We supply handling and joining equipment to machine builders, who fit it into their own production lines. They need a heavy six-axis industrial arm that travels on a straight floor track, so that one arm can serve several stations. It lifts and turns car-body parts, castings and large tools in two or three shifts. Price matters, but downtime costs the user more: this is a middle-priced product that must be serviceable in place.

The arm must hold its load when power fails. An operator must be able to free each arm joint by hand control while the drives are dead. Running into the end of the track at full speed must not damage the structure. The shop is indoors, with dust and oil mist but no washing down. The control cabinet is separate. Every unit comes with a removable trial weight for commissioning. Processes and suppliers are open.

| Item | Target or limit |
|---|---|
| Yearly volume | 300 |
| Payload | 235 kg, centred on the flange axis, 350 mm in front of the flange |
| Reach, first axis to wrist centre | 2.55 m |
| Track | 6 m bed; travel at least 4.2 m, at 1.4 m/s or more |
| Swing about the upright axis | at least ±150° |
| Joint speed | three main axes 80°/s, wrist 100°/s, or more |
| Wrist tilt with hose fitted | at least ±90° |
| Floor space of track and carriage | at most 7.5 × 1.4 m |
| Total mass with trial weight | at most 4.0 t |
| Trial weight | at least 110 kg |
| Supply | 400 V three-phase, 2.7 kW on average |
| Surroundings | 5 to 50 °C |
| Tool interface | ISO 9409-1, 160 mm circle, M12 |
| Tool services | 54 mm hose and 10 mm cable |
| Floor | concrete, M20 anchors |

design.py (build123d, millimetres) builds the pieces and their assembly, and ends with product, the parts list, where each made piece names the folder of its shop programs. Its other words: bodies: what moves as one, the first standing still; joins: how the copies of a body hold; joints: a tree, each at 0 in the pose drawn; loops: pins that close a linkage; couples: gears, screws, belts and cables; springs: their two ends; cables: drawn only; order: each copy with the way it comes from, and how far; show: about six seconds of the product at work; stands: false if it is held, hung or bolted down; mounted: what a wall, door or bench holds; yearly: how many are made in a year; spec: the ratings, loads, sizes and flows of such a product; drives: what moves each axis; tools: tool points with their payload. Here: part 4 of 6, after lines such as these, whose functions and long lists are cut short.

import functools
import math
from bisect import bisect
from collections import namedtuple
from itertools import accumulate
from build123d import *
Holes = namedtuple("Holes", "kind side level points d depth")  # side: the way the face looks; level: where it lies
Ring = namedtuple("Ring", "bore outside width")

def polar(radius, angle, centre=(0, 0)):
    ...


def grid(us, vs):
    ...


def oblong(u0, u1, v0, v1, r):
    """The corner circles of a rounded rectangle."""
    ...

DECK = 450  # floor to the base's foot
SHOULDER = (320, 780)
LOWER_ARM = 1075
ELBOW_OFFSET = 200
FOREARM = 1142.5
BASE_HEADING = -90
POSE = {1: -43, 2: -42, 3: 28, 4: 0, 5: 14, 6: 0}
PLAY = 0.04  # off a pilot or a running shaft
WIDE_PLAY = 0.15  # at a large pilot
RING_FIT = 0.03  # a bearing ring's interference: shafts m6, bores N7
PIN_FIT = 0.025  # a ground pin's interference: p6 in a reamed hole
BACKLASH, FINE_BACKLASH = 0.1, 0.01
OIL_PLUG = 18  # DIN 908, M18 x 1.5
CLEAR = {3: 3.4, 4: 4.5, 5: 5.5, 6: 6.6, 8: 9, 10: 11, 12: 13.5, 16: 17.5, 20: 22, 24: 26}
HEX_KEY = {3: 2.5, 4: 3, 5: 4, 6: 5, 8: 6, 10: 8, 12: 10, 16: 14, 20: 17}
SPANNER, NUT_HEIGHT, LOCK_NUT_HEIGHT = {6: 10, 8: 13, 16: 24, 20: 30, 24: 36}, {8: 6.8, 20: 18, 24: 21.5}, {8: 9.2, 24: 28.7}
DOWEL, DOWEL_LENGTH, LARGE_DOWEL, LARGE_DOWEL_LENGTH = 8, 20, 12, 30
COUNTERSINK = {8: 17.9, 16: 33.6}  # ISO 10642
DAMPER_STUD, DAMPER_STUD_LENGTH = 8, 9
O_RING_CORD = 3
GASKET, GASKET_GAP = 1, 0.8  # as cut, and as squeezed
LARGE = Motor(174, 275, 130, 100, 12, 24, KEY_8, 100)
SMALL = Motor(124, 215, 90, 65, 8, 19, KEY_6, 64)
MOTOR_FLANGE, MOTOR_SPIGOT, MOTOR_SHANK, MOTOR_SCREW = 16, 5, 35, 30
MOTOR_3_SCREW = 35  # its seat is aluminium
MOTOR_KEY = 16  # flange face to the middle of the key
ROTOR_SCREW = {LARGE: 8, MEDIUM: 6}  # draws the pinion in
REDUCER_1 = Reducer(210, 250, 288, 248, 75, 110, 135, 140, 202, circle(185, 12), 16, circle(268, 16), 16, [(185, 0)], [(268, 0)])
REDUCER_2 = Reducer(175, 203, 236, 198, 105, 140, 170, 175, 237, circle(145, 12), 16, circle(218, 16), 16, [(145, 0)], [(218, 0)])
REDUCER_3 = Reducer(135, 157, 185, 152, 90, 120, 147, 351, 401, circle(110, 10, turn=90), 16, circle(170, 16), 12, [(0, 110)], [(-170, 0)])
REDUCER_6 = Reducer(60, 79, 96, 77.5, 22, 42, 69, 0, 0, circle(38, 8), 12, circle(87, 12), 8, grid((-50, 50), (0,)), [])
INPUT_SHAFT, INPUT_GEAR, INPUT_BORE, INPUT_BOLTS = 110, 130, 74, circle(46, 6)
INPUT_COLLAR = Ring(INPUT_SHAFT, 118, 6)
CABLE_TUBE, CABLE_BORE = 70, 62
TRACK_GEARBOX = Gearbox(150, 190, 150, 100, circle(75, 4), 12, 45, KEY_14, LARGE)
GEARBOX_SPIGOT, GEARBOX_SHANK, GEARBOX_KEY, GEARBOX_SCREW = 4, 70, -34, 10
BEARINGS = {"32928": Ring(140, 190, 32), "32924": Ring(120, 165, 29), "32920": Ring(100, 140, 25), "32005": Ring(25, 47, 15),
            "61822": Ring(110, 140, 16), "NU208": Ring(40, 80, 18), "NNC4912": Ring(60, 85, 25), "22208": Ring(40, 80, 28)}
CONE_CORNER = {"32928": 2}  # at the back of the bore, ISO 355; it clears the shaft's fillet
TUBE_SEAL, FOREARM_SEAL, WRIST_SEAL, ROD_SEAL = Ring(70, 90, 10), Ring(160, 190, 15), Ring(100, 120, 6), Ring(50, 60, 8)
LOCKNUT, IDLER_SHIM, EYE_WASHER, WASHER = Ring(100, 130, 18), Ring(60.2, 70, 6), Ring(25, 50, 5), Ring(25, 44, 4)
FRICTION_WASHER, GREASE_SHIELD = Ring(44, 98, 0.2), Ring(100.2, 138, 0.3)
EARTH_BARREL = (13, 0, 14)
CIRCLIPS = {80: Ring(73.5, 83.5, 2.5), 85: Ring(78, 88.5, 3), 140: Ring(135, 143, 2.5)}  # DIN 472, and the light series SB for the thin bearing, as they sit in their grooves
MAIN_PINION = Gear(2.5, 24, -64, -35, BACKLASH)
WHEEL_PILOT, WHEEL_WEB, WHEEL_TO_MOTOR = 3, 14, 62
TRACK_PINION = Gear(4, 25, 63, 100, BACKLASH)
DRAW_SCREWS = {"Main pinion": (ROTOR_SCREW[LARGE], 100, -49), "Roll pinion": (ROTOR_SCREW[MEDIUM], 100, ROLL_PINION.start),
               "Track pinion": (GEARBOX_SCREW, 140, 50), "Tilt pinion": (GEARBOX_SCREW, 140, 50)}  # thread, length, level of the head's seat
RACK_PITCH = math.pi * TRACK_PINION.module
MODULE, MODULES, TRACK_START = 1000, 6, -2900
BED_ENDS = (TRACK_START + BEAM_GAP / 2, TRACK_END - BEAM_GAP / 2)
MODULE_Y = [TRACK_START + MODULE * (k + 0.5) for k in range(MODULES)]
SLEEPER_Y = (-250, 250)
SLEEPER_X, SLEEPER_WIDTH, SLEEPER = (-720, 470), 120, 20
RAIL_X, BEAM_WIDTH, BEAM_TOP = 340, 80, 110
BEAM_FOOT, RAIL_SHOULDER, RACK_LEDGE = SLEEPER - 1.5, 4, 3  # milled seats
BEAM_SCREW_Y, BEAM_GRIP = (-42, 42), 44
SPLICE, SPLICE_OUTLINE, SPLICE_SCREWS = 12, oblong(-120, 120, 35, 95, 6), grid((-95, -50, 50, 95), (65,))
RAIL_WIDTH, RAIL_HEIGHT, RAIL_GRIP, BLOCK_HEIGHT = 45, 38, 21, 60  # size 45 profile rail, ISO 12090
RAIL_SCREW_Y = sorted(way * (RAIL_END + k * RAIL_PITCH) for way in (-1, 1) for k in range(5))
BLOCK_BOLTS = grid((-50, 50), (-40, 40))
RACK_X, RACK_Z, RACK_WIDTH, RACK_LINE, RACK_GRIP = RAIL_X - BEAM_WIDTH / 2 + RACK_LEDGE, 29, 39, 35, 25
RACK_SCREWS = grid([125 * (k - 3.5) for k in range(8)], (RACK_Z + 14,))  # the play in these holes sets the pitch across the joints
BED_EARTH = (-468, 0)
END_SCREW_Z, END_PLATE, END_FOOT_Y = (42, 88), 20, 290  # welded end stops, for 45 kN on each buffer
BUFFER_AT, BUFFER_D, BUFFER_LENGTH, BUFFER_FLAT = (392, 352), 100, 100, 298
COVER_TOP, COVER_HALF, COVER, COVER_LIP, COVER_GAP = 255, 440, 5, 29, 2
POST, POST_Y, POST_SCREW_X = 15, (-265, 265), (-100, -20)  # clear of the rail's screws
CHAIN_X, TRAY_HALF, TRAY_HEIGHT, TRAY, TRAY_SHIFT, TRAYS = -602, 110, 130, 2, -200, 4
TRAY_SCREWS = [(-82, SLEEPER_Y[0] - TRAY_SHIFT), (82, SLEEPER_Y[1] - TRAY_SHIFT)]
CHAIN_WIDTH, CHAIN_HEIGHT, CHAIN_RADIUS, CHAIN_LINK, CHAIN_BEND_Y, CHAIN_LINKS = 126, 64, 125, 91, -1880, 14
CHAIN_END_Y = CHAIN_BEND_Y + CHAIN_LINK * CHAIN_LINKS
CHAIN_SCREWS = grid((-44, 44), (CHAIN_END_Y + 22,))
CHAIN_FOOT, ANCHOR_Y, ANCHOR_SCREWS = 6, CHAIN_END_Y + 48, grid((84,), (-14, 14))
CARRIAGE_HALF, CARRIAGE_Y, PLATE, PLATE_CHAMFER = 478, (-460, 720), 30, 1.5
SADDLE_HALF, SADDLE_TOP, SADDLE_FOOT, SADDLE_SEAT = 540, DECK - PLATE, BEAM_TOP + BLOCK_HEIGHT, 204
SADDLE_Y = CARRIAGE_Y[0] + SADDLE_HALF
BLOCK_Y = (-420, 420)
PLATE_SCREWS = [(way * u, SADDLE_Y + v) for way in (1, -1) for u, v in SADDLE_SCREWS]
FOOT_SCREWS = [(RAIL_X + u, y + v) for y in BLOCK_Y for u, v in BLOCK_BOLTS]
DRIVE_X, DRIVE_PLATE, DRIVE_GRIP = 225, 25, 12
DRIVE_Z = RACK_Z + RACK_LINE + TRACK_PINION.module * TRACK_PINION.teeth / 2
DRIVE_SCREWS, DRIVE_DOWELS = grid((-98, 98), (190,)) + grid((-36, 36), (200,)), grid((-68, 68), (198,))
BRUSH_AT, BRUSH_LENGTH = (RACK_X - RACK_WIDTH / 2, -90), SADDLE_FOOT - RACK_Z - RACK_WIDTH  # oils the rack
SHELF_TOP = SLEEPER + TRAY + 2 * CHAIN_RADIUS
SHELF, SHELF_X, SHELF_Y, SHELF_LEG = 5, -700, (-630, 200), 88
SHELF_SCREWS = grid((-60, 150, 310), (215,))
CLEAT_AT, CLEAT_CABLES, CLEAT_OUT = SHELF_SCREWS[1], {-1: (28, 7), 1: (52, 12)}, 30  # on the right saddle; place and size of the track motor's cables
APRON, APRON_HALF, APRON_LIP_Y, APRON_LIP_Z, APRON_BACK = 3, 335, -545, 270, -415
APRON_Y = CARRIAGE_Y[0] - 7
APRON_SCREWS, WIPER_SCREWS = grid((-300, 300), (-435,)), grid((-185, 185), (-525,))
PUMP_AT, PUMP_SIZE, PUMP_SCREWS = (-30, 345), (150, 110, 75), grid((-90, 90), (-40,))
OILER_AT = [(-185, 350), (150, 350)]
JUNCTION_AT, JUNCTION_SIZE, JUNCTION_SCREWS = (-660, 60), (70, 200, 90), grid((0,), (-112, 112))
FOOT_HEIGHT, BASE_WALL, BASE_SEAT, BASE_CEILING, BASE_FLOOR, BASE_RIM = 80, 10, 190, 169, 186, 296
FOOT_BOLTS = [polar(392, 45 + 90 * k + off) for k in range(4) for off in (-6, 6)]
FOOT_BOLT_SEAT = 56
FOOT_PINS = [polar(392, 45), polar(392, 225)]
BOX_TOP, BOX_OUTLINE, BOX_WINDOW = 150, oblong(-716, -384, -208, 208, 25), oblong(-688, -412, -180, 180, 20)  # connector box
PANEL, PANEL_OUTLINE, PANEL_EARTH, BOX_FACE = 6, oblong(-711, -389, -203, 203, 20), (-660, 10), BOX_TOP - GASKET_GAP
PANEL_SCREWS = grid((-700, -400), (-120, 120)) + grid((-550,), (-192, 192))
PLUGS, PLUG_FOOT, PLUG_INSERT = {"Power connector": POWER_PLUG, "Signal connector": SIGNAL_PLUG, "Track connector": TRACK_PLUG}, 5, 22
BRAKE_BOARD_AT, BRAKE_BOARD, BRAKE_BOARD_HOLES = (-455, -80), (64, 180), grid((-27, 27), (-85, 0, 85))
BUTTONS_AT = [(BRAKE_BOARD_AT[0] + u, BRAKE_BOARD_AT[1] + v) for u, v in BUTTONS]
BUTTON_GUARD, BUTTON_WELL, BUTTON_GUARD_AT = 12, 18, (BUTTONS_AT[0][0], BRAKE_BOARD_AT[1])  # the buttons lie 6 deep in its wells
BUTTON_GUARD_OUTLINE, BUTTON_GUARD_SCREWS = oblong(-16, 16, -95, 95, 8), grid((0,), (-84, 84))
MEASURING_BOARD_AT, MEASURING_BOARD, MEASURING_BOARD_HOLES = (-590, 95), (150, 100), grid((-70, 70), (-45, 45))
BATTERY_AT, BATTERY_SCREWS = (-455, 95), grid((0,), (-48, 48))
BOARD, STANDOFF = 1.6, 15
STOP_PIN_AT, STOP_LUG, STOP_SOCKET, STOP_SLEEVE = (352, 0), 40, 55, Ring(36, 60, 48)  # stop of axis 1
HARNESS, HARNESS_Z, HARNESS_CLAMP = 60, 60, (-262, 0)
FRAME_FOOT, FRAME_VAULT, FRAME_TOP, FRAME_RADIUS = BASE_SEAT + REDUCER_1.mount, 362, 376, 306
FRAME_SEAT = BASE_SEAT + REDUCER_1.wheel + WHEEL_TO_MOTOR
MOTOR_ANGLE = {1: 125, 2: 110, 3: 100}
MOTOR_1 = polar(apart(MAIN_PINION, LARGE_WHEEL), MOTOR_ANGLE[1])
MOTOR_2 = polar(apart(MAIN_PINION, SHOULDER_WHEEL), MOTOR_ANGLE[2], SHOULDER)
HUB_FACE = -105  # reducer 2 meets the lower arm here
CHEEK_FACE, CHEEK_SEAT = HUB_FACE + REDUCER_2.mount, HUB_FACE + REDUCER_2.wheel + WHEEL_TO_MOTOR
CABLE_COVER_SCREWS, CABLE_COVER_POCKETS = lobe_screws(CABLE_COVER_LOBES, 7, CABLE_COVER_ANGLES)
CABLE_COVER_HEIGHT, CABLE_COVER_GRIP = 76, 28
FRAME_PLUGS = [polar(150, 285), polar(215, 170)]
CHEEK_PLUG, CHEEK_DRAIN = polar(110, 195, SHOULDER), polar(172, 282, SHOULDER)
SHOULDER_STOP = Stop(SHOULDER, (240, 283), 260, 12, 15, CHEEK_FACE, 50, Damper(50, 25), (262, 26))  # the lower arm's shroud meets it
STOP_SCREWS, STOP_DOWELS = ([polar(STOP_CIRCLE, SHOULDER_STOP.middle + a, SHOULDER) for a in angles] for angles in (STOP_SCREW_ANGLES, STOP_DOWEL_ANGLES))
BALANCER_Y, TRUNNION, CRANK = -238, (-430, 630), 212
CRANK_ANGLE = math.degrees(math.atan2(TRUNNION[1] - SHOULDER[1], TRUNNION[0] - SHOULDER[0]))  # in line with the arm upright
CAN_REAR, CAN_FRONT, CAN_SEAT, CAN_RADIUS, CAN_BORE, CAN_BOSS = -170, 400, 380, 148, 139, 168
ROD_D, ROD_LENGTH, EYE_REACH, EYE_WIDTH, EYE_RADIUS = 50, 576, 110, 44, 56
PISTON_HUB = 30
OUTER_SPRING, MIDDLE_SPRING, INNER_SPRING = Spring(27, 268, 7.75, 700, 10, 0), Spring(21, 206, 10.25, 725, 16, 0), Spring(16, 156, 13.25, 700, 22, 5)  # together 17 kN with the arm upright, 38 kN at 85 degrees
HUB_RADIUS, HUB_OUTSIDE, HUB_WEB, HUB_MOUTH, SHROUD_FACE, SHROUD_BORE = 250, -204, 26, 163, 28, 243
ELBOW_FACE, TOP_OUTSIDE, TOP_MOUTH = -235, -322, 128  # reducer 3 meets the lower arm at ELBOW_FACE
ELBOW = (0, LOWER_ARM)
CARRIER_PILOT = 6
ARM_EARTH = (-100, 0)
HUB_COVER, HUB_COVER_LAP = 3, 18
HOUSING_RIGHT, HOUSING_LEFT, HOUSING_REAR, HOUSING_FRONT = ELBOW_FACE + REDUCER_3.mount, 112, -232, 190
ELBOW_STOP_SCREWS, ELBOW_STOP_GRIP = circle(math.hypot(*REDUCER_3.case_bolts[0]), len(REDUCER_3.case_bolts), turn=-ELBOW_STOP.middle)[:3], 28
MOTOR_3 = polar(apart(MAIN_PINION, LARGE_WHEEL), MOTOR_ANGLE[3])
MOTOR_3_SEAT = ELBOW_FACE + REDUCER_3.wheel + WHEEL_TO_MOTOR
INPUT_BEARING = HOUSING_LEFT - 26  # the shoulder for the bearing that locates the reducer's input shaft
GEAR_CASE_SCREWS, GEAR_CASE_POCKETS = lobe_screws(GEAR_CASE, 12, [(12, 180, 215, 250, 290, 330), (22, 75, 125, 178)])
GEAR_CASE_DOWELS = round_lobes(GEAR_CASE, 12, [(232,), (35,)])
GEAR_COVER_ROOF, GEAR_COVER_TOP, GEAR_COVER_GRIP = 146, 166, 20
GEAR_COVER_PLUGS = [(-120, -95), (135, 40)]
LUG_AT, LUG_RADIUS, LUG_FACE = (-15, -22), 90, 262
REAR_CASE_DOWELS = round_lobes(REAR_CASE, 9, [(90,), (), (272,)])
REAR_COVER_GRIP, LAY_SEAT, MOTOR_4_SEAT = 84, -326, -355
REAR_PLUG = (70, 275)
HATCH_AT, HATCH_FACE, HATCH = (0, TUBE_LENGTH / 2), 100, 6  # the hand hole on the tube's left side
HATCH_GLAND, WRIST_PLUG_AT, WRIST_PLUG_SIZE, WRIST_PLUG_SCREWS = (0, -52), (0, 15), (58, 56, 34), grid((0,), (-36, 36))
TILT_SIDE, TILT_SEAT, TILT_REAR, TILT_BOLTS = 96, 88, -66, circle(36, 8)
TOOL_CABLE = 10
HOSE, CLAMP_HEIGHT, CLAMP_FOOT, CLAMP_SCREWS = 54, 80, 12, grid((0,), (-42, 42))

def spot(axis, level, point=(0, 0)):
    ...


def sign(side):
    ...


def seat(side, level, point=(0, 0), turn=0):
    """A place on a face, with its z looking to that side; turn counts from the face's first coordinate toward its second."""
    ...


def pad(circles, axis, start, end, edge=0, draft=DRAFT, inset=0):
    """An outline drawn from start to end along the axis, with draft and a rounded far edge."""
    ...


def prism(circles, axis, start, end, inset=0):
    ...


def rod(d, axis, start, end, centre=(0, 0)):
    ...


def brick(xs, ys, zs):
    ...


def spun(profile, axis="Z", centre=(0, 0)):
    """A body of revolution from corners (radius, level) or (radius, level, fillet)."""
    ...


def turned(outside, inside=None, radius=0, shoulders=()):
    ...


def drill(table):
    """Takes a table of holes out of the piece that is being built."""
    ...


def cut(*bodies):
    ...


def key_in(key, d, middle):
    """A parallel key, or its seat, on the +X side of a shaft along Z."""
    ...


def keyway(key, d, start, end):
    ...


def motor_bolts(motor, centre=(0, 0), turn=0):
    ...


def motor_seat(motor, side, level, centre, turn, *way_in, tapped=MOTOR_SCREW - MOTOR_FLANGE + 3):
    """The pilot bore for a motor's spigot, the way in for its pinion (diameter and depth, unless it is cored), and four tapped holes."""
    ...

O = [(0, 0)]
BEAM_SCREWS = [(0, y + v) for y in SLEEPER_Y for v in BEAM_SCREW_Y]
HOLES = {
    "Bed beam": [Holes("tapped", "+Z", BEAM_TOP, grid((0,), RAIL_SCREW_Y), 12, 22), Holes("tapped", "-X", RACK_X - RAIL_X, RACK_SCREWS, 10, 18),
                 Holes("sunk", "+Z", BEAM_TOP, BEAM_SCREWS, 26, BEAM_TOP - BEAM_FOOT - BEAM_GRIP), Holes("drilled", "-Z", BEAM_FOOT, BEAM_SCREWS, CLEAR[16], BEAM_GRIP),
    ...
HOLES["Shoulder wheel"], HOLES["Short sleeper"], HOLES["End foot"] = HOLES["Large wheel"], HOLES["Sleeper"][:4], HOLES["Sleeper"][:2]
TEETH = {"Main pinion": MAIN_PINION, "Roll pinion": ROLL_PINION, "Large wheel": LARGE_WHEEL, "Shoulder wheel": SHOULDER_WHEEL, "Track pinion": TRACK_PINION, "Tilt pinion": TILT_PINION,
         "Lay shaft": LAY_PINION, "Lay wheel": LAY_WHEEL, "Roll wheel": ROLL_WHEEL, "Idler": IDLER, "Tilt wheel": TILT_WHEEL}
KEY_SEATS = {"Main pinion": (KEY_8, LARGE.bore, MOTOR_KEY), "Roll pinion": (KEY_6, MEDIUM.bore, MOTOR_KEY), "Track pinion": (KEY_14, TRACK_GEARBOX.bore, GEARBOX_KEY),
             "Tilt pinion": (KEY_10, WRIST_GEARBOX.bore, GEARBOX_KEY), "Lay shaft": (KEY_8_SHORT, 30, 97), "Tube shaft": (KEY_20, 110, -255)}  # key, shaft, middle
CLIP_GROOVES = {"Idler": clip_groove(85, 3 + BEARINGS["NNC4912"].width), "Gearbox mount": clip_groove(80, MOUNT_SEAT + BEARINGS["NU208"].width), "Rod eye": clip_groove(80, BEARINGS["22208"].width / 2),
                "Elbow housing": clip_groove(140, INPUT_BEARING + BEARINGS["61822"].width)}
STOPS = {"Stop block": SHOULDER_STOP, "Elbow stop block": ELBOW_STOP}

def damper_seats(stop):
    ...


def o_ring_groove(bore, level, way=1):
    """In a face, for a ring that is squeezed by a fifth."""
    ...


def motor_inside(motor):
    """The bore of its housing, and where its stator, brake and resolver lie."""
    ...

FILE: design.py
def make_stator(motor):
    bore, (start, end), _, _ = motor_inside(motor)
    return turned([start, (bore - 10, start + 8), (bore, end - 8), (bore - 10, end)], [start, (motor.rotor + 2, end)])


def make_brake(motor):
    bore, _, (start, end), _ = motor_inside(motor)
    return turned([start, (bore, end)], [start, (bore - 20, start + 8), (42, end)])


def make_resolver(motor):
    _, _, _, (start, end) = motor_inside(motor)
    return turned([start, (62, end), (80, end + 5)], [start, (31, end + 5)])


def rotor_holes(motor):
    return [Holes("tapped", "-Z", MOTOR_SHANK + 2, O, ROTOR_SCREW[motor], 17)] if motor in ROTOR_SCREW else []


def make_rotor(motor):
    bore, (start, end), (disc, _), (pick_up, tail) = motor_inside(motor)
    with BuildPart() as rotor:
        add(turned([-MOTOR_SPIGOT, (40, start + 12), (motor.rotor, end), (40, disc + 2), (bore - 24, disc + 7.6), (40, pick_up - 2), (30, tail)]))
        cut(rod(motor.bore, "Z", -MOTOR_SPIGOT, MOTOR_SHANK + 2), keyway(motor.key, motor.bore, -MOTOR_SPIGOT, MOTOR_SHANK))
        drill(rotor_holes(motor))
    return rotor.part


# ---- Bought reducers and gearboxes: the output face is z = 0; bearings, discs and seals are inside them
def carrier_holes(reducer):
    return [Holes("tapped", "-Z", 0, reducer.carrier_bolts, reducer.carrier_screw, 27), Holes("bored", "-Z", 0, reducer.carrier_pins, LARGE_DOWEL, 17)]


def output_holes():
    return [Holes("tapped", "+Z", -GEARBOX_SHANK, O, GEARBOX_SCREW, 23)]


def input_holes(reducer):
    return [Holes("tapped", "+Z", reducer.wheel + WHEEL_PILOT, INPUT_BOLTS, 8, 17)]


def gearbox_holes(gearbox):
    return [Holes("tapped", "+Z", 0, gearbox.bolts, gearbox.screw, 23), *motor_seat(gearbox.motor, "+X", gearbox.reach, (0, -gearbox.depth / 2), 0, 30 + PLAY, gearbox.reach)]


FLANGE_REDUCER_HOLES = motor_seat(SMALL, "+Z", REDUCER_6.end, (0, 0), 0, 30 + PLAY, 20)


def make_reducer_case(r):
    hollow = [CARRIER_PILOT + 2, (2 * r.carrier + PLAY, r.end)] if r.tube else [CARRIER_PILOT + 2, (2 * r.carrier + PLAY, 36), (100 + PLAY, 56), (30 + PLAY, r.end)]
    with BuildPart() as case:
        add(turned([CARRIER_PILOT + 2, (2 * r.body, r.head), (2 * r.flange, r.mount), (2 * r.spigot - WIDE_PLAY, r.end)], hollow))
        drill([Holes("drilled", "+Z", r.mount, r.case_bolts, CLEAR[r.case_screw], r.mount - r.head)])
        if r.tube:
            cut(o_ring_groove(2 * r.spigot + 6, r.mount, -1))
            drill([Holes("bored", "+Z", r.mount, r.case_pins, LARGE_DOWEL, r.mount - r.head)])
        else:
            drill(FLANGE_REDUCER_HOLES)
    return case.part


def make_reducer_carrier(r):
    with BuildPart() as carrier:
        if r.tube:  # with the sleeve that the harness runs in
            add(turned([0, (2 * r.carrier - WIDE_PLAY, CARRIER_PILOT + 2), (2 * r.carrier - PLAY, r.end - 4), (CABLE_TUBE, r.tube)], [0, (CABLE_BORE, r.tube)]))
            cut(rod(INPUT_SHAFT + PLAY, "Z", 50, r.end) + rod(INPUT_GEAR + PLAY, "Z", 50, 70) - rod(CABLE_TUBE, "Z", 50, r.end))
        else:
            add(turned([0, (2 * r.carrier - PLAY, 35.9), (100 - PLAY, 55.9)]))
            cut(rod(30 + PLAY, "Z", 18.9, 60))
        drill(carrier_holes(r))
    return carrier.part


def make_reducer_input(r):
    with BuildPart() as shaft:
        add(turned([50.1, (INPUT_GEAR, 69.9), (INPUT_SHAFT, r.wheel + WHEEL_PILOT)], [50.1, (INPUT_BORE, r.wheel + WHEEL_PILOT)]))
        drill(input_holes(r))
    return shaft.part


def make_elbow_input():
    """It comes loose with its reducer, and goes in through the housing with its bearing on."""
    collar, end = INPUT_BEARING - ELBOW_FACE, REDUCER_3.wheel + WHEEL_PILOT
    with BuildPart() as shaft:
        add(turned([51, (INPUT_SHAFT, collar - INPUT_COLLAR.width), (INPUT_COLLAR.outside, collar), (INPUT_SHAFT + RING_FIT, collar + BEARINGS["61822"].width), (INPUT_SHAFT, end)], [51, (INPUT_BORE, end)]))
        drill(input_holes(REDUCER_3))
    return shaft.part


def make_input_gear(motor, length):
    """Its keyed shank plugs into the motor's shaft."""
    with BuildPart() as gear:
        add([turned([-length, (30, -MOTOR_SPIGOT), (motor.bore, MOTOR_SHANK)]), key_in(motor.key, motor.bore, MOTOR_KEY)])
    return gear.part


def make_gearbox_case(g):
    half, middle = g.motor.width / 2, -g.depth / 2
    with BuildPart() as case:
        add(turned([-g.depth, (g.size - 20, 10 - g.depth), (g.size, -10), (g.size - 20, 0), (g.spigot - PLAY, GEARBOX_SPIGOT)]))
        if g is TRACK_GEARBOX:
            add(prism(oblong(-g.size / 2 - 1, g.size / 2 + 1, -g.size / 2 - 1, g.size / 2 + 1, 14), "Z", -36, 0))
        add(rod(g.size - 20, "X", 0, g.reach, (0, middle)))
        add(brick((g.reach - 30, g.reach), (-half, half), (middle - half, middle + half)) & rod(2 * g.motor.bolt_radius + 2.8 * g.motor.screw, "X", 0, g.reach, (0, middle)))
        cut(rod(g.bore + 24 + PLAY, "Z", 16 - g.depth, GEARBOX_SPIGOT))
        drill(gearbox_holes(g))
    return case.part


def make_gearbox_output(g):
    with BuildPart() as shaft:
        add(turned([16.1 - g.depth, (g.bore + 24, GEARBOX_SPIGOT)]))
        cut(rod(g.bore, "Z", -GEARBOX_SHANK, GEARBOX_SPIGOT), keyway(g.key, g.bore, -GEARBOX_SHANK, GEARBOX_SPIGOT))
        drill(output_holes())
    return shaft.part


def make_gearbox_input(g):
    return make_input_gear(g.motor, g.reach - g.bore / 2 - 12.5)


# ---- Bought track parts
RAIL_SCREWS = [y + v for y in MODULE_Y for v in RAIL_SCREW_Y]
BLOCK_HOLES = [Holes("tapped through", "+Z", BLOCK_HEIGHT, BLOCK_BOLTS, 12, 22)]


def rail_section(play=0):
    half, top = RAIL_WIDTH / 2 + play, RAIL_HEIGHT + play
    side = [(half, 0), (half, 12), (half - 6, 17), (half - 6, 23), (half, 28), (half, top - 4), (half - 4, top)]
    return [(u, v, 0) for u, v in side] + [(-u, v, 0) for u, v in reversed(side)]


def make_rail():
    with BuildPart() as rail:
        add(prism(rail_section(), "Y", *BED_ENDS))
        drill([Holes("sunk", "+Z", RAIL_HEIGHT, grid((0,), RAIL_SCREWS), 20, RAIL_HEIGHT - RAIL_GRIP), Holes("drilled", "+Z", RAIL_GRIP, grid((0,), RAIL_SCREWS), 14, RAIL_GRIP)])
    return rail.part


def make_guide_block():
    with BuildPart() as block:
        add([brick((-43, 43), (-69.5, 69.5), (9.5, BLOCK_HEIGHT - 2)), brick((-60, 60), (-49, 49), (BLOCK_HEIGHT - 22, BLOCK_HEIGHT))])
        cut(prism(rail_section(0.03), "Y", -80, 80))
        drill(BLOCK_HOLES)
    return block.part


def make_rack():
    m, lean = TRACK_PINION.module, math.tan(math.radians(20))
    near, far = BED_ENDS
    first, last = (round((end - SADDLE_Y) / RACK_PITCH) for end in (far, near))
    half = RACK_PITCH / 4 - BACKLASH / 2
    tooth = [(half + 1.25 * m * lean, -1.25 * m), (half - m * lean, m), (m * lean - half, m), (-half - 1.25 * m * lean, -1.25 * m)]
    teeth = [(SADDLE_Y + k * RACK_PITCH + u, RACK_Z + RACK_LINE + v) for k in range(first - 1, last, -1) for u, v in tooth]
    with BuildPart() as rack:
        with BuildSketch(Plane.YZ):
            Polygon((near, RACK_Z), (far, RACK_Z), (far, teeth[0][1]), *teeth, (near, teeth[0][1]), align=None)
        extrude(amount=-RACK_WIDTH)
        holes = [(y + u, v) for y in MODULE_Y for u, v in RACK_SCREWS]
        drill([Holes("sunk", "-X", -RACK_WIDTH, holes, 18, RACK_WIDTH - RACK_GRIP), Holes("drilled", "-X", -RACK_GRIP, holes, CLEAR[10], RACK_GRIP)])
    return rack.part


def make_buffer():
    return spun([(0, -20), (6, -20), (6, 0), (BUFFER_D / 2, 0), (BUFFER_D / 2, 12), (BUFFER_D / 2 - 8, BUFFER_LENGTH, 14), (0, BUFFER_LENGTH)])


def chain_pins():
    """The pins of the cable chain, from its fixed end round the bend to the carriage."""
    middle = (CHAIN_BEND_Y, SLEEPER + TRAY + CHAIN_HEIGHT / 2 + CHAIN_RADIUS)
    run = [CHAIN_BEND_Y + k * CHAIN_LINK for k in range(1, CHAIN_LINKS + 1)]
    return [(y, middle[1] - CHAIN_RADIUS) for y in reversed(run)] + [polar(CHAIN_RADIUS, 270 - 45 * k, middle) for k in range(5)] + [(y, middle[1] + CHAIN_RADIUS) for y in run]


def make_cable_chain():
    half, high, pins = CHAIN_WIDTH / 2, CHAIN_HEIGHT / 2, chain_pins()
    with BuildPart() as chain:
        links = []
        for k, (a, b) in enumerate(zip(pins, pins[1:])):
            length, wall = math.dist(a, b), (half - 10, half) if k % 2 else (half - 14, half - 4)
            place = Pos(0, *a) * Rot(math.degrees(math.atan2(b[1] - a[1], b[0] - a[0])), 0, 0)
            links += [place * prism(oblong(-14, length + 14, -high, high, 20), "X", way * wall[0], way * wall[1]) for way in (-1, 1)]
            if k % 2:
                links += [place * brick((5 - half, half - 5), (length / 2 - 10, length / 2 + 10), (way * (high - 7), way * (high - 1))) for way in (-1, 1)]
        add(links)
        add(brick((-half, half), (CHAIN_END_Y - 20, CHAIN_END_Y + 45), (SHELF_TOP, SHELF_TOP + CHAIN_FOOT)))
        drill([Holes("drilled", "-Z", SHELF_TOP, CHAIN_SCREWS, 9, CHAIN_FOOT)])
    return chain.part


def make_chain_anchor():
    inner = CHAIN_WIDTH / 2 + 0.2
    with BuildPart() as anchor:
        add([prism(oblong(-70, 70, 0, CHAIN_HEIGHT - 8, 20), "X", inner, inner + 4), prism(oblong(inner, inner + 34, -28, 28, 3), "Z", 0, CHAIN_FOOT)])
        drill([Holes("drilled", "+Z", CHAIN_FOOT, ANCHOR_SCREWS, 9, CHAIN_FOOT)])
    return anchor.part


def footed_box(size, foot, screws, hole):
    """A housing on a foot that reaches out to its screws."""
    us, vs = [u for u, v in screws], [v for u, v in screws]
    with BuildPart() as box:
        add(pad(oblong(-size[0] / 2, size[0] / 2, -size[1] / 2, size[1] / 2, 8), "Z", 0, size[2], edge=4, draft=0))
        add(prism(oblong(min(us) - 1.2 * hole, max(us) + 1.2 * hole, min(vs) - 1.2 * hole, max(vs) + 1.2 * hole, 3), "Z", 0, foot))
        drill([Holes("drilled", "+Z", foot, screws, hole, foot)])
    return box.part


def make_lubrication_pump():
    return footed_box(PUMP_SIZE, 6, PUMP_SCREWS, 9)


def make_junction_box():
    return footed_box(JUNCTION_SIZE, 6, JUNCTION_SCREWS, 9)


def make_backup_battery():
    return footed_box((72, 74, 36), 5, BATTERY_SCREWS, 4.5)


def make_connector(plug):
    (width, length), (d, reach, height) = plug.cutout, plug.gland
    with BuildPart() as connector:
        add([footed_box(plug.size, PLUG_FOOT, plug.screws, CLEAR[plug.screw]), rod(d, "Y", -reach, 0, (0, height))])
        add(brick((2 - width / 2, width / 2 - 2), (2 - length / 2, length / 2 - 2), (-PLUG_INSERT, 1)))
    return connector.part


def make_wrist_connector():
    return footed_box(WRIST_PLUG_SIZE, PLUG_FOOT, WRIST_PLUG_SCREWS, CLEAR[4])


def make_cable_gland():
    with BuildPart() as gland:
        add([rod(OIL_PLUG, "Z", -HATCH - 2, 0), hexagon(22, 0, 18), spun([(0, 18), (10.5, 18), (8, 25), (0, 25)])])
        cut(rod(TOOL_CABLE, "Z", -HATCH - 2, 25))
    return gland.part


def make_damper(damper):
    r = damper.d / 2
    return spun([(0, -DAMPER_STUD_LENGTH), (DAMPER_STUD / 2, -DAMPER_STUD_LENGTH), (DAMPER_STUD / 2, 0), (r, 0), (r, damper.length, 2), (0, damper.length)])


def make_oil_distributor():
    with BuildPart() as distributor:
        add([rod(8, "Z", -14, 0), brick((-18, 18), (-55, 20), (0, 36)), spun([(0, -30), (22, -30, 4), (22, 55, 10), (0, 55)], "Y", (0, 40))])
    return distributor.part


# ---- Other bought parts
def make_push_button():
    return turned([-PANEL - STANDOFF, (12, 0.5), (16, 3), (10, 6)])


def make_standoff():
    with BuildPart() as standoff:
        add([hexagon(5.5, 0, STANDOFF), rod(3, "Z", -PANEL, 0)])
        cut(rod(3, "Z", STANDOFF - 7, STANDOFF))
    return standoff.part


def make_hose_clamp():
    with BuildPart() as clamp:
        add([prism(oblong(-20, 20, -54, 54, 8), "Z", 0, CLAMP_FOOT), prism([(24, 6, 4), (0, CLAMP_HEIGHT, 34), (-24, 6, 4)], "X", -19, 19)])
        add(spun([(0, -40), (30, -40), (33, -30), (33, 30), (30, 40), (0, 40)], "X", (0, CLAMP_HEIGHT)))
        cut(rod(HOSE + 1, "X", -50, 50, (0, CLAMP_HEIGHT)))
        drill([Holes("drilled", "+Z", CLAMP_FOOT, CLAMP_SCREWS, 9, CLAMP_FOOT)])
    return clamp.part


def make_harness_clamp():
    height = BASE_CEILING - HARNESS_Z
    with BuildPart() as clamp:
        add([prism(oblong(-15, 15, -54, 54, 8), "Z", 0, CLAMP_FOOT), prism([(12, 6, 4), (0, height, HARNESS / 2 + 5), (-12, 6, 4)], "X", -12, 12)])
        cut(rod(HARNESS, "X", -20, 20, (0, height)))
        drill([Holes("drilled", "+Z", CLAMP_FOOT, CLAMP_SCREWS, 9, CLAMP_FOOT)])
    return clamp.part


def make_eye_bolt():
    with BuildPart() as bolt:
        add(turned([-27, (16, 0), (35, 10)]))
        with Locations((0, 0, 33)):
            Torus(24.5, 7, rotation=(90, 0, 0))
    return bolt.part


def make_rack_brush():
    return turned([-12, (8, 0), (16, BRUSH_LENGTH - 30), (30, BRUSH_LENGTH)])


def make_cable_cleat():
    with BuildPart() as cleat:
        add([prism(oblong(-12, 66, -10, 10, 3), "Z", 0, SHELF), prism(oblong(16, 66, 0, CLEAT_OUT + 12, 3), "Y", -10, 10)])
        cut(*(rod(d, "Y", -10, 10, (x, CLEAT_OUT)) for x, d in CLEAT_CABLES.values()), rod(9, "Z", 0, SHELF))
    return cleat.part


def make_earth_terminal():
    x, _, height = EARTH_BARREL
    with BuildPart() as terminal:
        add([rod(6, "Z", -6, 0), prism([(0, 0, 6), (x, 0, 3.5)], "Z", 0, 2), hexagon(SPANNER[6], 2, 6), rod(7, "Z", 0, height, (x, 0))])
    return terminal.part


def make_circlip(bore, offset=2):
    clip = CIRCLIPS[bore]
    return rod(clip.outside, "Z", 0, clip.width) - rod(clip.bore, "Z", 0, clip.width, (offset, 0)) - brick((0, bore), (-8, 8), (0, clip.width))


def make_shim(ring):
    return rod(ring.outside, "Z", 0, ring.width) - rod(ring.bore, "Z", 0, ring.width)


def make_friction_washer():
    return make_shim(FRICTION_WASHER) - [rod(CLEAR[12], "Z", 0, FRICTION_WASHER.width, p) for p in TILT_BOLTS]


def make_set_screw():
    return turned([-8, (8, 0)]) - hexagon(4, -3, 0)


def make_oil_plug():
    with BuildPart() as plug:
        add(turned([-10.5, (OIL_PLUG, 0), (23, 4)]))
        cut(hexagon(8, -3, 4))
    return plug.part


def make_ring(ring):
    return turned([0, (ring.outside, ring.width)], [0, (ring.bore, ring.width)])


def make_lip_seal(seal):
    inner, outer, width = seal.bore / 2, seal.outside / 2, seal.width
    return spun([(inner + 1, width), (outer, width), (outer, 0), (outer - 1.5, 0), (outer - 1.5, width - 2), (inner + 2.5, width - 2), (inner + 2, 1), (inner, 1.5), (inner, 3)])


def bearing_middle(number):
    return (BEARINGS[number].bore + BEARINGS[number].outside) / 2


def make_inner_ring(number):
    ring = BEARINGS[number]._replace(outside=bearing_middle(number) - PLAY)
    with BuildPart() as inner:
        add(make_ring(ring))
        if corner := CONE_CORNER.get(number):
            cut(spun([(ring.bore / 2, ring.width - corner), (ring.bore / 2 + corner, ring.width), (ring.bore / 2, ring.width)]))
    return inner.part


def make_outer_ring(number):
    return make_ring(BEARINGS[number]._replace(bore=bearing_middle(number) + PLAY))


def make_o_ring(bore):
    return Solid.make_torus((bore + O_RING_CORD) / 2, O_RING_CORD / 2)


def make_locknut():
    with BuildPart() as nut:
        add(make_ring(LOCKNUT))
        with PolarLocations(LOCKNUT.outside / 2, 4):
            Box(8, 10, 3 * LOCKNUT.width, mode=Mode.SUBTRACT)
    return nut.part


def make_key(key):
    with BuildPart() as piece:
        with BuildSketch(Plane.YZ):
            SlotOverall(key.length, key.width, rotation=90)
        extrude(amount=key.height)
    return piece.part


def make_dowel(d, length):
    return turned([0, (d, length)])


def make_diamond_pin(d, length):
    # a shank to press in, a neck, and a head that bears on two lands only, across x
    with BuildPart() as pin:
        add(turned([0, (d + PIN_FIT, length / 2 - 1), (d - 1, length / 2), (d - PLAY, length)]))
        with BuildSketch(Plane.XY.offset(length / 2)):
            Circle(d)
            Polygon((0.38 * d, 0), (0, 0.67 * d), (-0.38 * d, 0), (0, -0.67 * d), align=None, mode=Mode.SUBTRACT)
        extrude(amount=length / 2, mode=Mode.SUBTRACT)
    return pin.part


def fitted_length(spring):
    return CAN_SEAT - spring.floor - PISTON_AT - spring.seat


def coil(spring):
    return make_shim(Ring(spring.outside - 2 * spring.wire, spring.outside, fitted_length(spring)))


def make_balancer_spring():
    return coil(OUTER_SPRING)


def make_balancer_middle_spring():
    return coil(MIDDLE_SPRING)


def make_balancer_inner_spring():
    return coil(INNER_SPRING)


def hexagon(flats, start, end):
    return prism([(*polar(flats / math.sqrt(3), 60 * k), 0) for k in range(6)], "Z", start, end)


def make_nut(d):
    return hexagon(SPANNER[d], 0, NUT_HEIGHT[d]) - rod(d, "Z", 0, NUT_HEIGHT[d])


def make_lock_nut(d):
    return make_nut(d) + spun([(d / 2, NUT_HEIGHT[d]), (0.47 * SPANNER[d], NUT_HEIGHT[d]), (0.4 * SPANNER[d], LOCK_NUT_HEIGHT[d]), (d / 2, LOCK_NUT_HEIGHT[d])])


def make_screw(kind, d, length):
    r, cone = d / 2, COUNTERSINK.get(d, 0) / 2
    shank = [(0, -length), (r - 0.6, -length), (r, 0.6 - length)]
    head = {"Cap screw": [(r, 0), (1.5 * r, 0), (1.5 * r, 0.9 * d), (1.32 * r, d), (0, d)], "Hex bolt": [(r, 0), (0, 0)],
            "Button screw": [(r, 0), (1.75 * r, 0), (1.75 * r, 0.1 * d), (1.4 * r, 0.33 * d), (0.95 * r, 0.55 * d), (0, 0.55 * d)],
            "Countersunk screw": [(r, r - cone), (cone, 0), (0, 0)]}[kind]
    with BuildPart() as screw:
        add(spun(shank + head))
        if kind == "Hex bolt":
            add(hexagon(SPANNER[d], 0, 0.625 * d))
        else:
            cut(hexagon(HEX_KEY[d] if kind == "Cap screw" else 0.625 * d, head[-1][1] - (0.55 if kind == "Cap screw" else 0.35) * d, head[-1][1]))
    return screw.part


FLOOR = Location()
L0 = Pos(0, 0, DECK) * Rot(0, 0, BASE_HEADING)
L1 = L0 * Rot(0, 0, POSE[1])
L2 = L1 * Pos(spot("Y", 0, SHOULDER)) * Rot(0, POSE[2], 0)
L3 = L2 * Pos(0, 0, LOWER_ARM) * Rot(0, POSE[3], 0)
L4 = L3 * Pos(FOREARM, 0, ELBOW_OFFSET) * Rot(POSE[4], 0, 0)
L5 = L4 * Rot(0, POSE[5], 0)
L6 = L5 * Rot(POSE[6], 0, 0)
EYE_AT = polar(CRANK, CRANK_ANGLE - POSE[2], SHOULDER)
EYE_OUT = math.dist(EYE_AT, TRUNNION)
CAN = L1 * Pos(spot("Y", BALANCER_Y, TRUNNION)) * Rot(0, math.degrees(math.atan2(EYE_AT[0] - TRUNNION[0], EYE_AT[1] - TRUNNION[1])), 0)
PISTON_AT = EYE_OUT - EYE_REACH - ROD_LENGTH - PISTON_HUB
FRAMES = {"bed": FLOOR, "carriage": L0, "frame": L1, "lower arm": L2, "elbow": L3, "forearm": L4, "tilt": L5, "flange": L6}

# ---- Where every copy stands. A tag names the copies of one piece at one place of the product.
PLACES, TAGS, BODIES, JOINS, SCREWS = {}, {}, {}, [], {}


def fit(tag, piece, on, *places):
    names = [f"{piece}-{len(PLACES.get(piece, [])) + k + 1}" for k in range(len(places))]
    for table, key, items in ((PLACES, piece, places), (TAGS, tag, names), (BODIES, on, names)):
        table.setdefault(key, []).extend(items)


def screws(tag, on, frame, side, level, points, d, length, kind="Cap screw", lock="thread lock"):
    """Short screws stretch too little to stay tight, and are locked. Those that pass through ABS go in dry, and are bought with a nylon patch (DIN 267-28)."""
    piece = f"{kind} M{d}x{length}" + f", {lock}" * (d <= 12 and length < 3.5 * d)
    SCREWS[piece] = (kind, d, length)
    fit(tag, piece, on, *(frame * seat(side, level, p) for p in points))


def join(first, second, how):
    JOINS.extend([a, b, how] for a, b in zip(TAGS[first], TAGS[second]))


def bearing(tag, number, place, shaft, on_shaft, housing, on_housing):
    for ring, holder, on in (("inner", shaft, on_shaft), ("outer", housing, on_housing)):
        fit(tag, f"Bearing {number} {ring} ring", on, place)
        JOINS.append([TAGS[tag][-1], TAGS[holder][0], "press"])


def pressed(tag, piece, on, place, into):
    # ISO dowels, keys, seals, bushes and rubber sleeves are drawn without the oversize that they are sold with
    fit(tag, piece, on, place)
    JOINS.append([TAGS[tag][-1], TAGS[into][0], "press"])


def dowels(tag, on, into, frame, side, level, points, d=LARGE_DOWEL, length=LARGE_DOWEL_LENGTH):
    """Half in the face that looks to that side."""
    for p in points:
        pressed(tag, f"Dowel {d}x{length}", on, frame * seat(side, level, p) * Pos(0, 0, -length / 2), into)


def clocking_pins(tag, on, into, frame, side, level, points, d=LARGE_DOWEL, length=LARGE_DOWEL_LENGTH):
    """Beside a pilot: the relieved sides lie along the radius, so that they set the angle and leave the centre to the pilot."""
    for u, v in points:
        pressed(tag, f"Diamond pin {d}x{length}", on, frame * seat(side, level, (u, v), math.degrees(math.atan2(v, u))) * Pos(0, 0, -length / 2), into)


def drawn_in(axis, on, into):
    """A pinion's shank, and the screw that pulls it home."""
    pinion = TAGS[f"pinion {axis}"][0]
    piece, _, number = pinion.rpartition("-")
    d, length, level = DRAW_SCREWS[piece]
    join(f"pinion {axis}", into, "press")
    screws(f"pinion {axis} screw", on, PLACES[piece][int(number) - 1], "+Z" if level > 0 else "-Z", level, O, d, length)


def damped_stop(tag, piece, damper, on):
    stop = STOPS[piece]
    fit(tag, piece, on, FRAMES[on] * seat("-Y", stop.face, stop.centre, stop.middle))
    fit(f"{tag} dampers", damper, on, *(PLACES[piece][0] * place for place in damper_seats(stop)))


def circlip(tag, bore, on, housing, side="+Z"):
    piece = TAGS[housing][0].rpartition("-")[0]
    fit(tag, f"Circlip {bore}", on, PLACES[piece][0] * seat(side, CLIP_GROOVES[piece][1]))
    join(tag, housing, "snap")


def keyed(tag, piece, on, place):
    key, d, middle = KEY_SEATS[piece]
    fit(tag, piece, on, place)
    pressed(f"{tag} key", f"Key {key.width}x{key.height}x{key.length}", on, place * Pos(d / 2 - key.sunk, 0, middle), tag)


def servo(axis, size, on, place, rotor_place):
    fit(f"rotor {axis}", f"{size} motor rotor", f"rotor {axis}", rotor_place)
    for part in ("housing", "stator", "brake", "resolver"):
        fit(f"motor {axis}", f"{size} motor {part}", on, place)


def o_ring(tag, on, place, bore, way=1):
    fit(tag, f"O-ring {bore:g}", on, place * Pos(0, 0, way * 0.4 * O_RING_CORD))


def meshed(turn, toward, first, second):
    """How the second gear is turned, if the first is turned by turn and sees it at the angle toward."""
    return toward + 180 + (180 - (turn - toward) * first.teeth) / second.teeth


def main_joint(axis, r, wheel, housing, on, output, carrier, side, face, centre, motor_at, sockets):
    """Axes 1 to 3: a hollow cycloidal reducer, with a wheel on its input, and the motor beside the axis."""
    frame, angle, level = FRAMES[on], MOTOR_ANGLE[axis], face + r.wheel + WHEEL_TO_MOTOR
    case, shaft = frame * seat(side, face, centre), frame * seat(side, face, centre, angle)
    motor, pinion = frame * seat(side, level, motor_at, angle + sockets), frame * seat(side, level, motor_at, meshed(angle, angle, TEETH[wheel], MAIN_PINION))
    for part, body_name, place in (("case", on, case), ("carrier", output, carrier), ("input", f"input {axis}", shaft)):
        fit(f"{part} {axis}", f"Reducer {axis} {part}", body_name, place)
    o_ring(f"case {axis} ring", on, case * Pos(0, 0, r.mount), 2 * r.spigot + 6, -1)
    screws(f"case {axis} screws", on, case, "-Z", r.head, r.case_bolts[:-len(ELBOW_STOP_SCREWS) if axis == 3 else None], r.case_screw, 60 if r.case_screw == 16 else 50)
    screws(f"carrier {axis} screws", output, carrier, "-Z", -HUB_WEB, r.carrier_bolts, 16, 50)
    clocking_pins(f"case {axis} pin", on, "housing" if axis == 3 else housing, case, "-Z", r.mount, r.case_pins)
    clocking_pins(f"carrier {axis} pin", output, "base" if axis == 1 else "lower arm", carrier, "+Z", 0, r.carrier_pins)
    fit(f"wheel {axis}", wheel, f"input {axis}", shaft * Pos(0, 0, r.wheel))
    screws(f"wheel {axis} screws", f"input {axis}", shaft, "+Z", r.wheel + WHEEL_WEB, INPUT_BOLTS, 8, 25)
    pressed(f"seal {axis}", "Sleeve seal", on, case * Pos(0, 0, FRAME_VAULT - face if axis == 1 else r.tube - TUBE_SEAL.width), housing)
    servo(axis, "Large", on, motor, pinion)
    keyed(f"pinion {axis}", "Main pinion", f"rotor {axis}", pinion)
    drawn_in(axis, f"rotor {axis}", f"rotor {axis}")
    o_ring(f"motor {axis} ring", on, motor, LARGE.spigot + 4)
    screws(f"motor {axis} screws", on, motor, "+Z", MOTOR_FLANGE, motor_bolts(LARGE), LARGE.screw, MOTOR_3_SCREW if axis == 3 else MOTOR_SCREW)


def angle_drive(axis, name, g, size, pinion, on, case, output, sockets):
    """The track and axis 5: a motor on a right-angle gearbox, with a pinion in its hollow shaft."""
    motor = case * Pos(g.reach, 0, -g.depth / 2) * Rot(0, 90, 0) * Rot(0, 0, sockets)
    fit(f"case {axis}", f"{name} gearbox case", on, case)
    fit(f"carrier {axis}", f"{name} gearbox output", f"pinion {axis}", output)
    fit(f"input {axis}", f"{name} gearbox input", f"rotor {axis}", motor)
    keyed(f"pinion {axis}", pinion, f"pinion {axis}", output)
    servo(axis, size, on, motor, motor)
    o_ring(f"motor {axis} ring", on, motor, g.motor.spigot + 4)
    drawn_in(axis, f"pinion {axis}", f"carrier {axis}")
    join(f"input {axis}", f"rotor {axis}", "press")  # a keyed push fit
    screws(f"motor {axis} screws", on, motor, "+Z", MOTOR_FLANGE, motor_bolts(g.motor), g.motor.screw, MOTOR_SCREW)


def bolted(tag, on, frame, level, under, points):
    screws(f"{tag} screws", on, frame, "+Z", level, points, 8, 20)
    fit(f"{tag} nuts", "Nut M8", on, *(frame * seat("-Z", under, p) for p in points))


def sleepers(tag, where, piece, *places):
    fit(tag, piece, "bed", *places)
    for place in places:
        fit(f"{where} leveller nuts", "Nut M20", "bed", *(place * Pos(*p, SLEEPER) for p in HOLES[piece][1].points))
        screws(f"{where} levellers", "bed", place, "+Z", 50, HOLES[piece][1].points, 20, 50, "Hex bolt")


HALF_TURN = Rot(0, 0, 180)
# The bed: six modules, levelled to a straightedge, spliced, then grouted under the whole of each sleeper, so that the levelling screws carry nothing.
for k, y in enumerate(MODULE_Y):
    sleepers(f"sleepers {k}", "bed", "Sleeper" if k < TRAYS else "Short sleeper", *(Pos(0, y + v) for v in SLEEPER_Y))
    fit(f"beams {k}", "Bed beam", "bed", Pos(RAIL_X, y), Pos(-RAIL_X, y) * HALF_TURN)
    fit(f"posts {k}", "Cover post", "bed", *(Pos(0, y + v) for v in POST_Y))
    for beam in PLACES["Bed beam"][-2:]:
        screws(f"beam screws {k}", "bed", beam, "+Z", BEAM_FOOT + BEAM_GRIP, BEAM_SCREWS, 16, 60)
    screws(f"post screws {k}", "bed", Pos(0, y), "-Z", 0, grid(POST_SCREW_X, POST_Y), 8, 35, "Countersunk screw")
    for turn in (0, 180) if k else ():
        fit("splices", "Splice plate", "bed", Pos(0, y - MODULE / 2) * Rot(0, 0, turn) * Pos(RAIL_X + BEAM_WIDTH / 2, 0))
        screws("splice screws", "bed", PLACES["Splice plate"][-1], "+X", SPLICE, SPLICE_SCREWS, 12, 30)
    screws("rack screws", "bed", Pos(RACK_X, y), "-X", -RACK_GRIP, RACK_SCREWS, 10, 40)
    fit("covers", "Track cover", "bed", Pos(0, y))
    screws("cover screws", "bed", Pos(0, y), "+Z", COVER_TOP, HOLES["Track cover"][0].points, 8, 16, "Button screw")
    if k < TRAYS:
        fit("trays", "Chain tray", "bed", Pos(CHAIN_X, y + TRAY_SHIFT, SLEEPER))
        screws("tray screws", "bed", PLACES["Chain tray"][k], "+Z", TRAY, TRAY_SCREWS, 8, 16, "Button screw")
fit("rack", "Rack", "bed", Pos(RACK_X, 0))
fit("rails", "Rail", "bed", Pos(RAIL_X, 0, BEAM_TOP), Pos(-RAIL_X, 0, BEAM_TOP))
screws("rail screws", "bed", FLOOR, "+Z", BEAM_TOP + RAIL_GRIP, grid((RAIL_X, -RAIL_X), RAIL_SCREWS), 12, 40)
for end, place in (("near", Pos(0, BED_ENDS[0]) * HALF_TURN), ("far", Pos(0, BED_ENDS[1]))):
    fit(f"{end} plate", "End plate", "bed", place)
    screws("end screws", "bed", place, "+Y", END_PLATE, HOLES["End plate"][0].points, 16, 45)
    sleepers(f"{end} foot", "end", "End foot", place * Pos(0, END_FOOT_Y))
    for x in (-BUFFER_AT[0], BUFFER_AT[0]):
        fit(f"{end} gussets", "End gusset", "bed", place * Pos(x, 0))
        fit(f"{end} pads", "Strike pad", "bed", place * Pos(x, BUFFER_LENGTH, BUFFER_AT[1]))
        fit("buffers", "Buffer", "bed", PLACES["Strike pad"][-1] * seat("-Y", 0))
        JOINS += [[TAGS[f"{end} gussets"][-1], TAGS[f"{end} {part}"][-1], "weld"] for part in ("plate", "foot", "pads")]
fit("bed earth", "Earth terminal", "bed", Pos(0, MODULE_Y[TRAYS - 1] + SLEEPER_Y[1]) * seat("+Z", SLEEPER, BED_EARTH, 90))
for turn in (0, 180):
    fit("chain anchors", "Chain anchor", "bed", Pos(CHAIN_X, ANCHOR_Y, SLEEPER + TRAY) * Rot(0, 0, turn))
    bolted("chain foot", "bed", PLACES["Chain anchor"][-1], CHAIN_FOOT, -TRAY, ANCHOR_SCREWS)

# The carriage
for hand, place in (("right", Pos(0, SADDLE_Y)), ("left", Pos(0, SADDLE_Y) * HALF_TURN)):
    fit(f"{hand} saddle", "Saddle", "carriage", place)
    fit(f"{hand} blocks", "Guide block", "carriage", *(place * Pos(RAIL_X, y, BEAM_TOP) for y in BLOCK_Y))
    screws(f"{hand} block screws", "carriage", place, "+Z", SADDLE_SEAT, FOOT_SCREWS, 12, 50)
    fit("buffers", "Buffer", "carriage", *(place * seat(side, sign(side) * SADDLE_HALF, BUFFER_AT) for side in ("-Y", "+Y")))
fit("drive plate", "Drive plate", "carriage", Pos(0, SADDLE_Y))
for p in DRIVE_DOWELS:
    pressed("drive dowels", "Dowel 12x30", "carriage", Pos(0, SADDLE_Y) * seat("-X", DRIVE_X + 15, p), "right saddle")
fit("brush", "Rack brush", "carriage", Pos(0, SADDLE_Y) * seat("-Z", SADDLE_FOOT, BRUSH_AT))
fit("cleat", "Cable clamp", "carriage", Pos(0, SADDLE_Y) * seat("+X", CARRIAGE_HALF, CLEAT_AT))

screws("cleat screw", "carriage", PLACES["Cable clamp"][0], "+Z", SHELF, O, 8, 16, "Button screw")
screws("drive plate screws", "carriage", Pos(0, SADDLE_Y), "-X", DRIVE_X - DRIVE_PLATE, DRIVE_SCREWS, 12, 45)
angle_drive(7, "Track", TRACK_GEARBOX, "Large", "Track pinion", "carriage", *(seat("+X", DRIVE_X - DRIVE_PLATE, (SADDLE_Y, DRIVE_Z), turn) for turn in (0, 270)), 180)
screws("case 7 screws", "carriage", PLACES["Track gearbox case"][0], "+Z", DRIVE_GRIP, TRACK_GEARBOX.bolts, 12, 30)
for tag, piece in (("plate", "Carriage plate"), ("shelf", "Chain shelf"), ("apron", "Apron"), ("wiper", "Wiper strip")):
    fit(tag, piece, "carriage", FLOOR)
screws("plate screws", "carriage", FLOOR, "+Z", DECK, PLATE_SCREWS, 16, 50, "Countersunk screw")
screws("shelf screws", "carriage", PLACES["Saddle"][1], "+X", CARRIAGE_HALF + SHELF, SHELF_SCREWS, 8, 16, "Button screw")
screws("apron screws", "carriage", FLOOR, "+Z", DECK + APRON, APRON_SCREWS, 8, 16, "Button screw")
screws("wiper screws", "carriage", FLOOR, "+Z", APRON_LIP_Z + APRON, WIPER_SCREWS, 6, 10, "Hex bolt")
fit("chain", "Cable chain", "carriage", Pos(CHAIN_X, 0))
bolted("chain head", "carriage", Pos(CHAIN_X, 0, SHELF_TOP), CHAIN_FOOT, -SHELF, CHAIN_SCREWS)
fit("junction box", "Junction box", "carriage", Pos(*JUNCTION_AT, SHELF_TOP))
bolted("junction box", "carriage", PLACES["Junction box"][0], 6, -SHELF, JUNCTION_SCREWS)
fit("pump", "Lubrication pump", "carriage", seat("-Y", APRON_Y, PUMP_AT))
bolted("pump", "carriage", PLACES["Lubrication pump"][0], 6, -APRON, PUMP_SCREWS)
fit("oilers", "Oil distributor", "carriage", *(seat("-Y", APRON_Y, p) for p in OILER_AT))
fit("oiler nuts", "Lock nut M8", "carriage", *(seat("+Y", APRON_Y + APRON, p) for p in OILER_AT))

# The base with its connector plate and boards
fit("base", "Base", "carriage", L0)
for p in FOOT_PINS:
    pressed("foot pins", "Dowel 12x30", "carriage", L0 * Pos(*p, -16), "plate")
fit("foot washers", "Washer M24", "carriage", *(L0 * Pos(*p, FOOT_BOLT_SEAT) for p in FOOT_BOLTS))
screws("foot bolts", "carriage", L0, "+Z", FOOT_BOLT_SEAT + WASHER.width, FOOT_BOLTS, 24, 90, "Hex bolt")
fit("harness clamp", "Harness clamp", "carriage", L0 * seat("-Z", BASE_CEILING, HARNESS_CLAMP))
screws("harness clamp screws", "carriage", PLACES["Harness clamp"][0], "+Z", CLAMP_FOOT, CLAMP_SCREWS, 8, 25)
fit("panel gasket", "Connector plate gasket", "carriage", L0)
fit("panel", "Connector plate", "carriage", L0)
fit("panel earth", "Earth terminal", "carriage", L0 * seat("-Z", BOX_TOP, PANEL_EARTH))
screws("panel screws", "carriage", L0, "+Z", BOX_TOP + PANEL, PANEL_SCREWS, 6, 16)
for piece, plug in PLUGS.items():
    fit("connectors", piece, "carriage", L0 * Pos(*plug.at, BOX_TOP + PANEL))
    screws("connector screws", "carriage", PLACES[piece][0], "+Z", PLUG_FOOT, plug.screws, plug.screw, 10)
for tag, piece, p, holes in (("brake board", "Brake release board", BRAKE_BOARD_AT, BRAKE_BOARD_HOLES), ("measuring board", "Measurement board", MEASURING_BOARD_AT, MEASURING_BOARD_HOLES)):
    under = L0 * seat("-Z", BOX_TOP, p)
    fit(tag, piece, "carriage", under * Pos(0, 0, STANDOFF))
    fit("standoffs", "Standoff", "carriage", *(under * Pos(*hole) for hole in holes))
    screws("board screws", "carriage", under, "+Z", STANDOFF + BOARD, holes, 3, 6)
fit("buttons", "Brake button", "carriage", *(L0 * Pos(*p, BOX_TOP + PANEL) for p in BUTTONS_AT))
fit("button guard", "Button guard", "carriage", L0 * Pos(*BUTTON_GUARD_AT, BOX_TOP + PANEL))
screws("button guard screws", "carriage", PLACES["Button guard"][0], "+Z", BUTTON_GUARD, BUTTON_GUARD_SCREWS, 6, 20)
JOINS += [[button, TAGS["brake board"][0], "solder"] for button in TAGS["buttons"]]
fit("battery", "Backup battery", "carriage", L0 * seat("-Z", BOX_TOP, BATTERY_AT))
screws("battery screws", "carriage", PLACES["Backup battery"][0], "+Z", 5, BATTERY_SCREWS, 4, 10, lock="nylon patch")

# Frame, lower arm and elbow housing, with axes 1 to 3
fit("frame", "Frame", "frame", L1)
fit("lower arm", "Lower arm", "lower arm", L2)
for tag, piece in (("housing", "Elbow housing"), ("gear cover", "Elbow gear cover"), ("rear cover", "Rear gear cover"), ("guard", "Harness guard"), ("gear gasket", "Elbow gear gasket")):
    fit(tag, piece, "elbow", L3)
fit("arm earth", "Earth terminal", "lower arm", L2 * seat("-Y", HUB_FACE - HUB_WEB - 2, ARM_EARTH))
main_joint(1, REDUCER_1, "Large wheel", "frame", "frame", "carriage", L0 * seat("+Z", BASE_SEAT), "+Z", BASE_SEAT, (0, 0), MOTOR_1, 90)
main_joint(2, REDUCER_2, "Shoulder wheel", "frame", "frame", "lower arm", L2 * seat("+Y", HUB_FACE), "+Y", HUB_FACE, SHOULDER, MOTOR_2, 90)
main_joint(3, REDUCER_3, "Large wheel", "gear cover", "elbow", "lower arm", L2 * seat("+Y", ELBOW_FACE, ELBOW), "+Y", ELBOW_FACE, (0, 0), MOTOR_3, 180)
pressed("stop pin", "Stop pin", "frame", L1 * seat("-Z", FRAME_FOOT, STOP_PIN_AT), "frame")
pressed("stop sleeve", "Stop sleeve", "frame", PLACES["Stop pin"][0], "stop pin")
damped_stop("stop block", "Stop block", "Shoulder damper", "frame")
dowels("stop dowels", "frame", "frame", L1, "-Y", CHEEK_FACE, STOP_DOWELS)
screws("stop block screws", "frame", L1, "-Y", CHEEK_FACE - SHOULDER_STOP.thickness, STOP_SCREWS, 16, 80)
damped_stop("elbow stop", "Elbow stop block", "Elbow damper", "elbow")
screws("elbow stop screws", "elbow", PLACES["Elbow stop block"][0], "+Z", ELBOW_STOP_GRIP, ELBOW_STOP_SCREWS, REDUCER_3.case_screw, 80)
fit("cable cover", "Cable cover", "frame", L1)
screws("cable cover screws", "frame", L1, "+Y", CHEEK_SEAT + CABLE_COVER_GRIP, CABLE_COVER_SCREWS, 6, 40)
fit("frame plugs", "Oil plug", "frame", *(L1 * seat("+Z", FRAME_SEAT, p) for p in FRAME_PLUGS), *(L1 * seat("+Y", CHEEK_SEAT, p) for p in (CHEEK_PLUG, CHEEK_DRAIN)))
fit("inspection gasket", "Inspection gasket", "elbow", L3 * seat("+X", LUG_FACE, LUG_AT))
for piece, on, place in (("Shoulder hub cover", "lower arm", L2 * seat("-Y", HUB_OUTSIDE, turn=CRANK_ANGLE)), ("Elbow hub cover", "lower arm", L2 * seat("-Y", TOP_OUTSIDE, ELBOW)),
                         ("Inspection cover", "elbow", L3 * seat("+X", LUG_FACE + GASKET_GAP, LUG_AT))):
    fit("flat covers", piece, on, place)
    screws("flat cover screws", on, place, "+Z", HUB_COVER, HOLES[piece][0].points, 6, 12)
bearing("input bearing", "61822", L3 * seat("+Y", INPUT_BEARING), "input 3", "input 3", "housing", "elbow")
circlip("input clip", 140, "elbow", "housing", "+Y")
for tag, side, level, points in (("gear cover dowels", "+Y", HOUSING_LEFT, GEAR_CASE_DOWELS), ("rear cover dowels", "-X", HOUSING_REAR, REAR_CASE_DOWELS)):
    dowels(tag, "elbow", "housing", L3, side, level, points, DOWEL, DOWEL_LENGTH)
screws("gear cover screws", "elbow", L3, "+Y", HOUSING_LEFT + GEAR_COVER_GRIP, GEAR_CASE_SCREWS, 8, 35)
fit("elbow plugs", "Oil plug", "elbow", *(L3 * seat("+Y", GEAR_COVER_TOP, p) for p in GEAR_COVER_PLUGS), L3 * seat("-X", MOTOR_4_SEAT, REAR_PLUG))
fit("hood", "Motor hood", "elbow", L3 * seat("+Y", MOTOR_3_SEAT, MOTOR_3, MOTOR_ANGLE[3]))
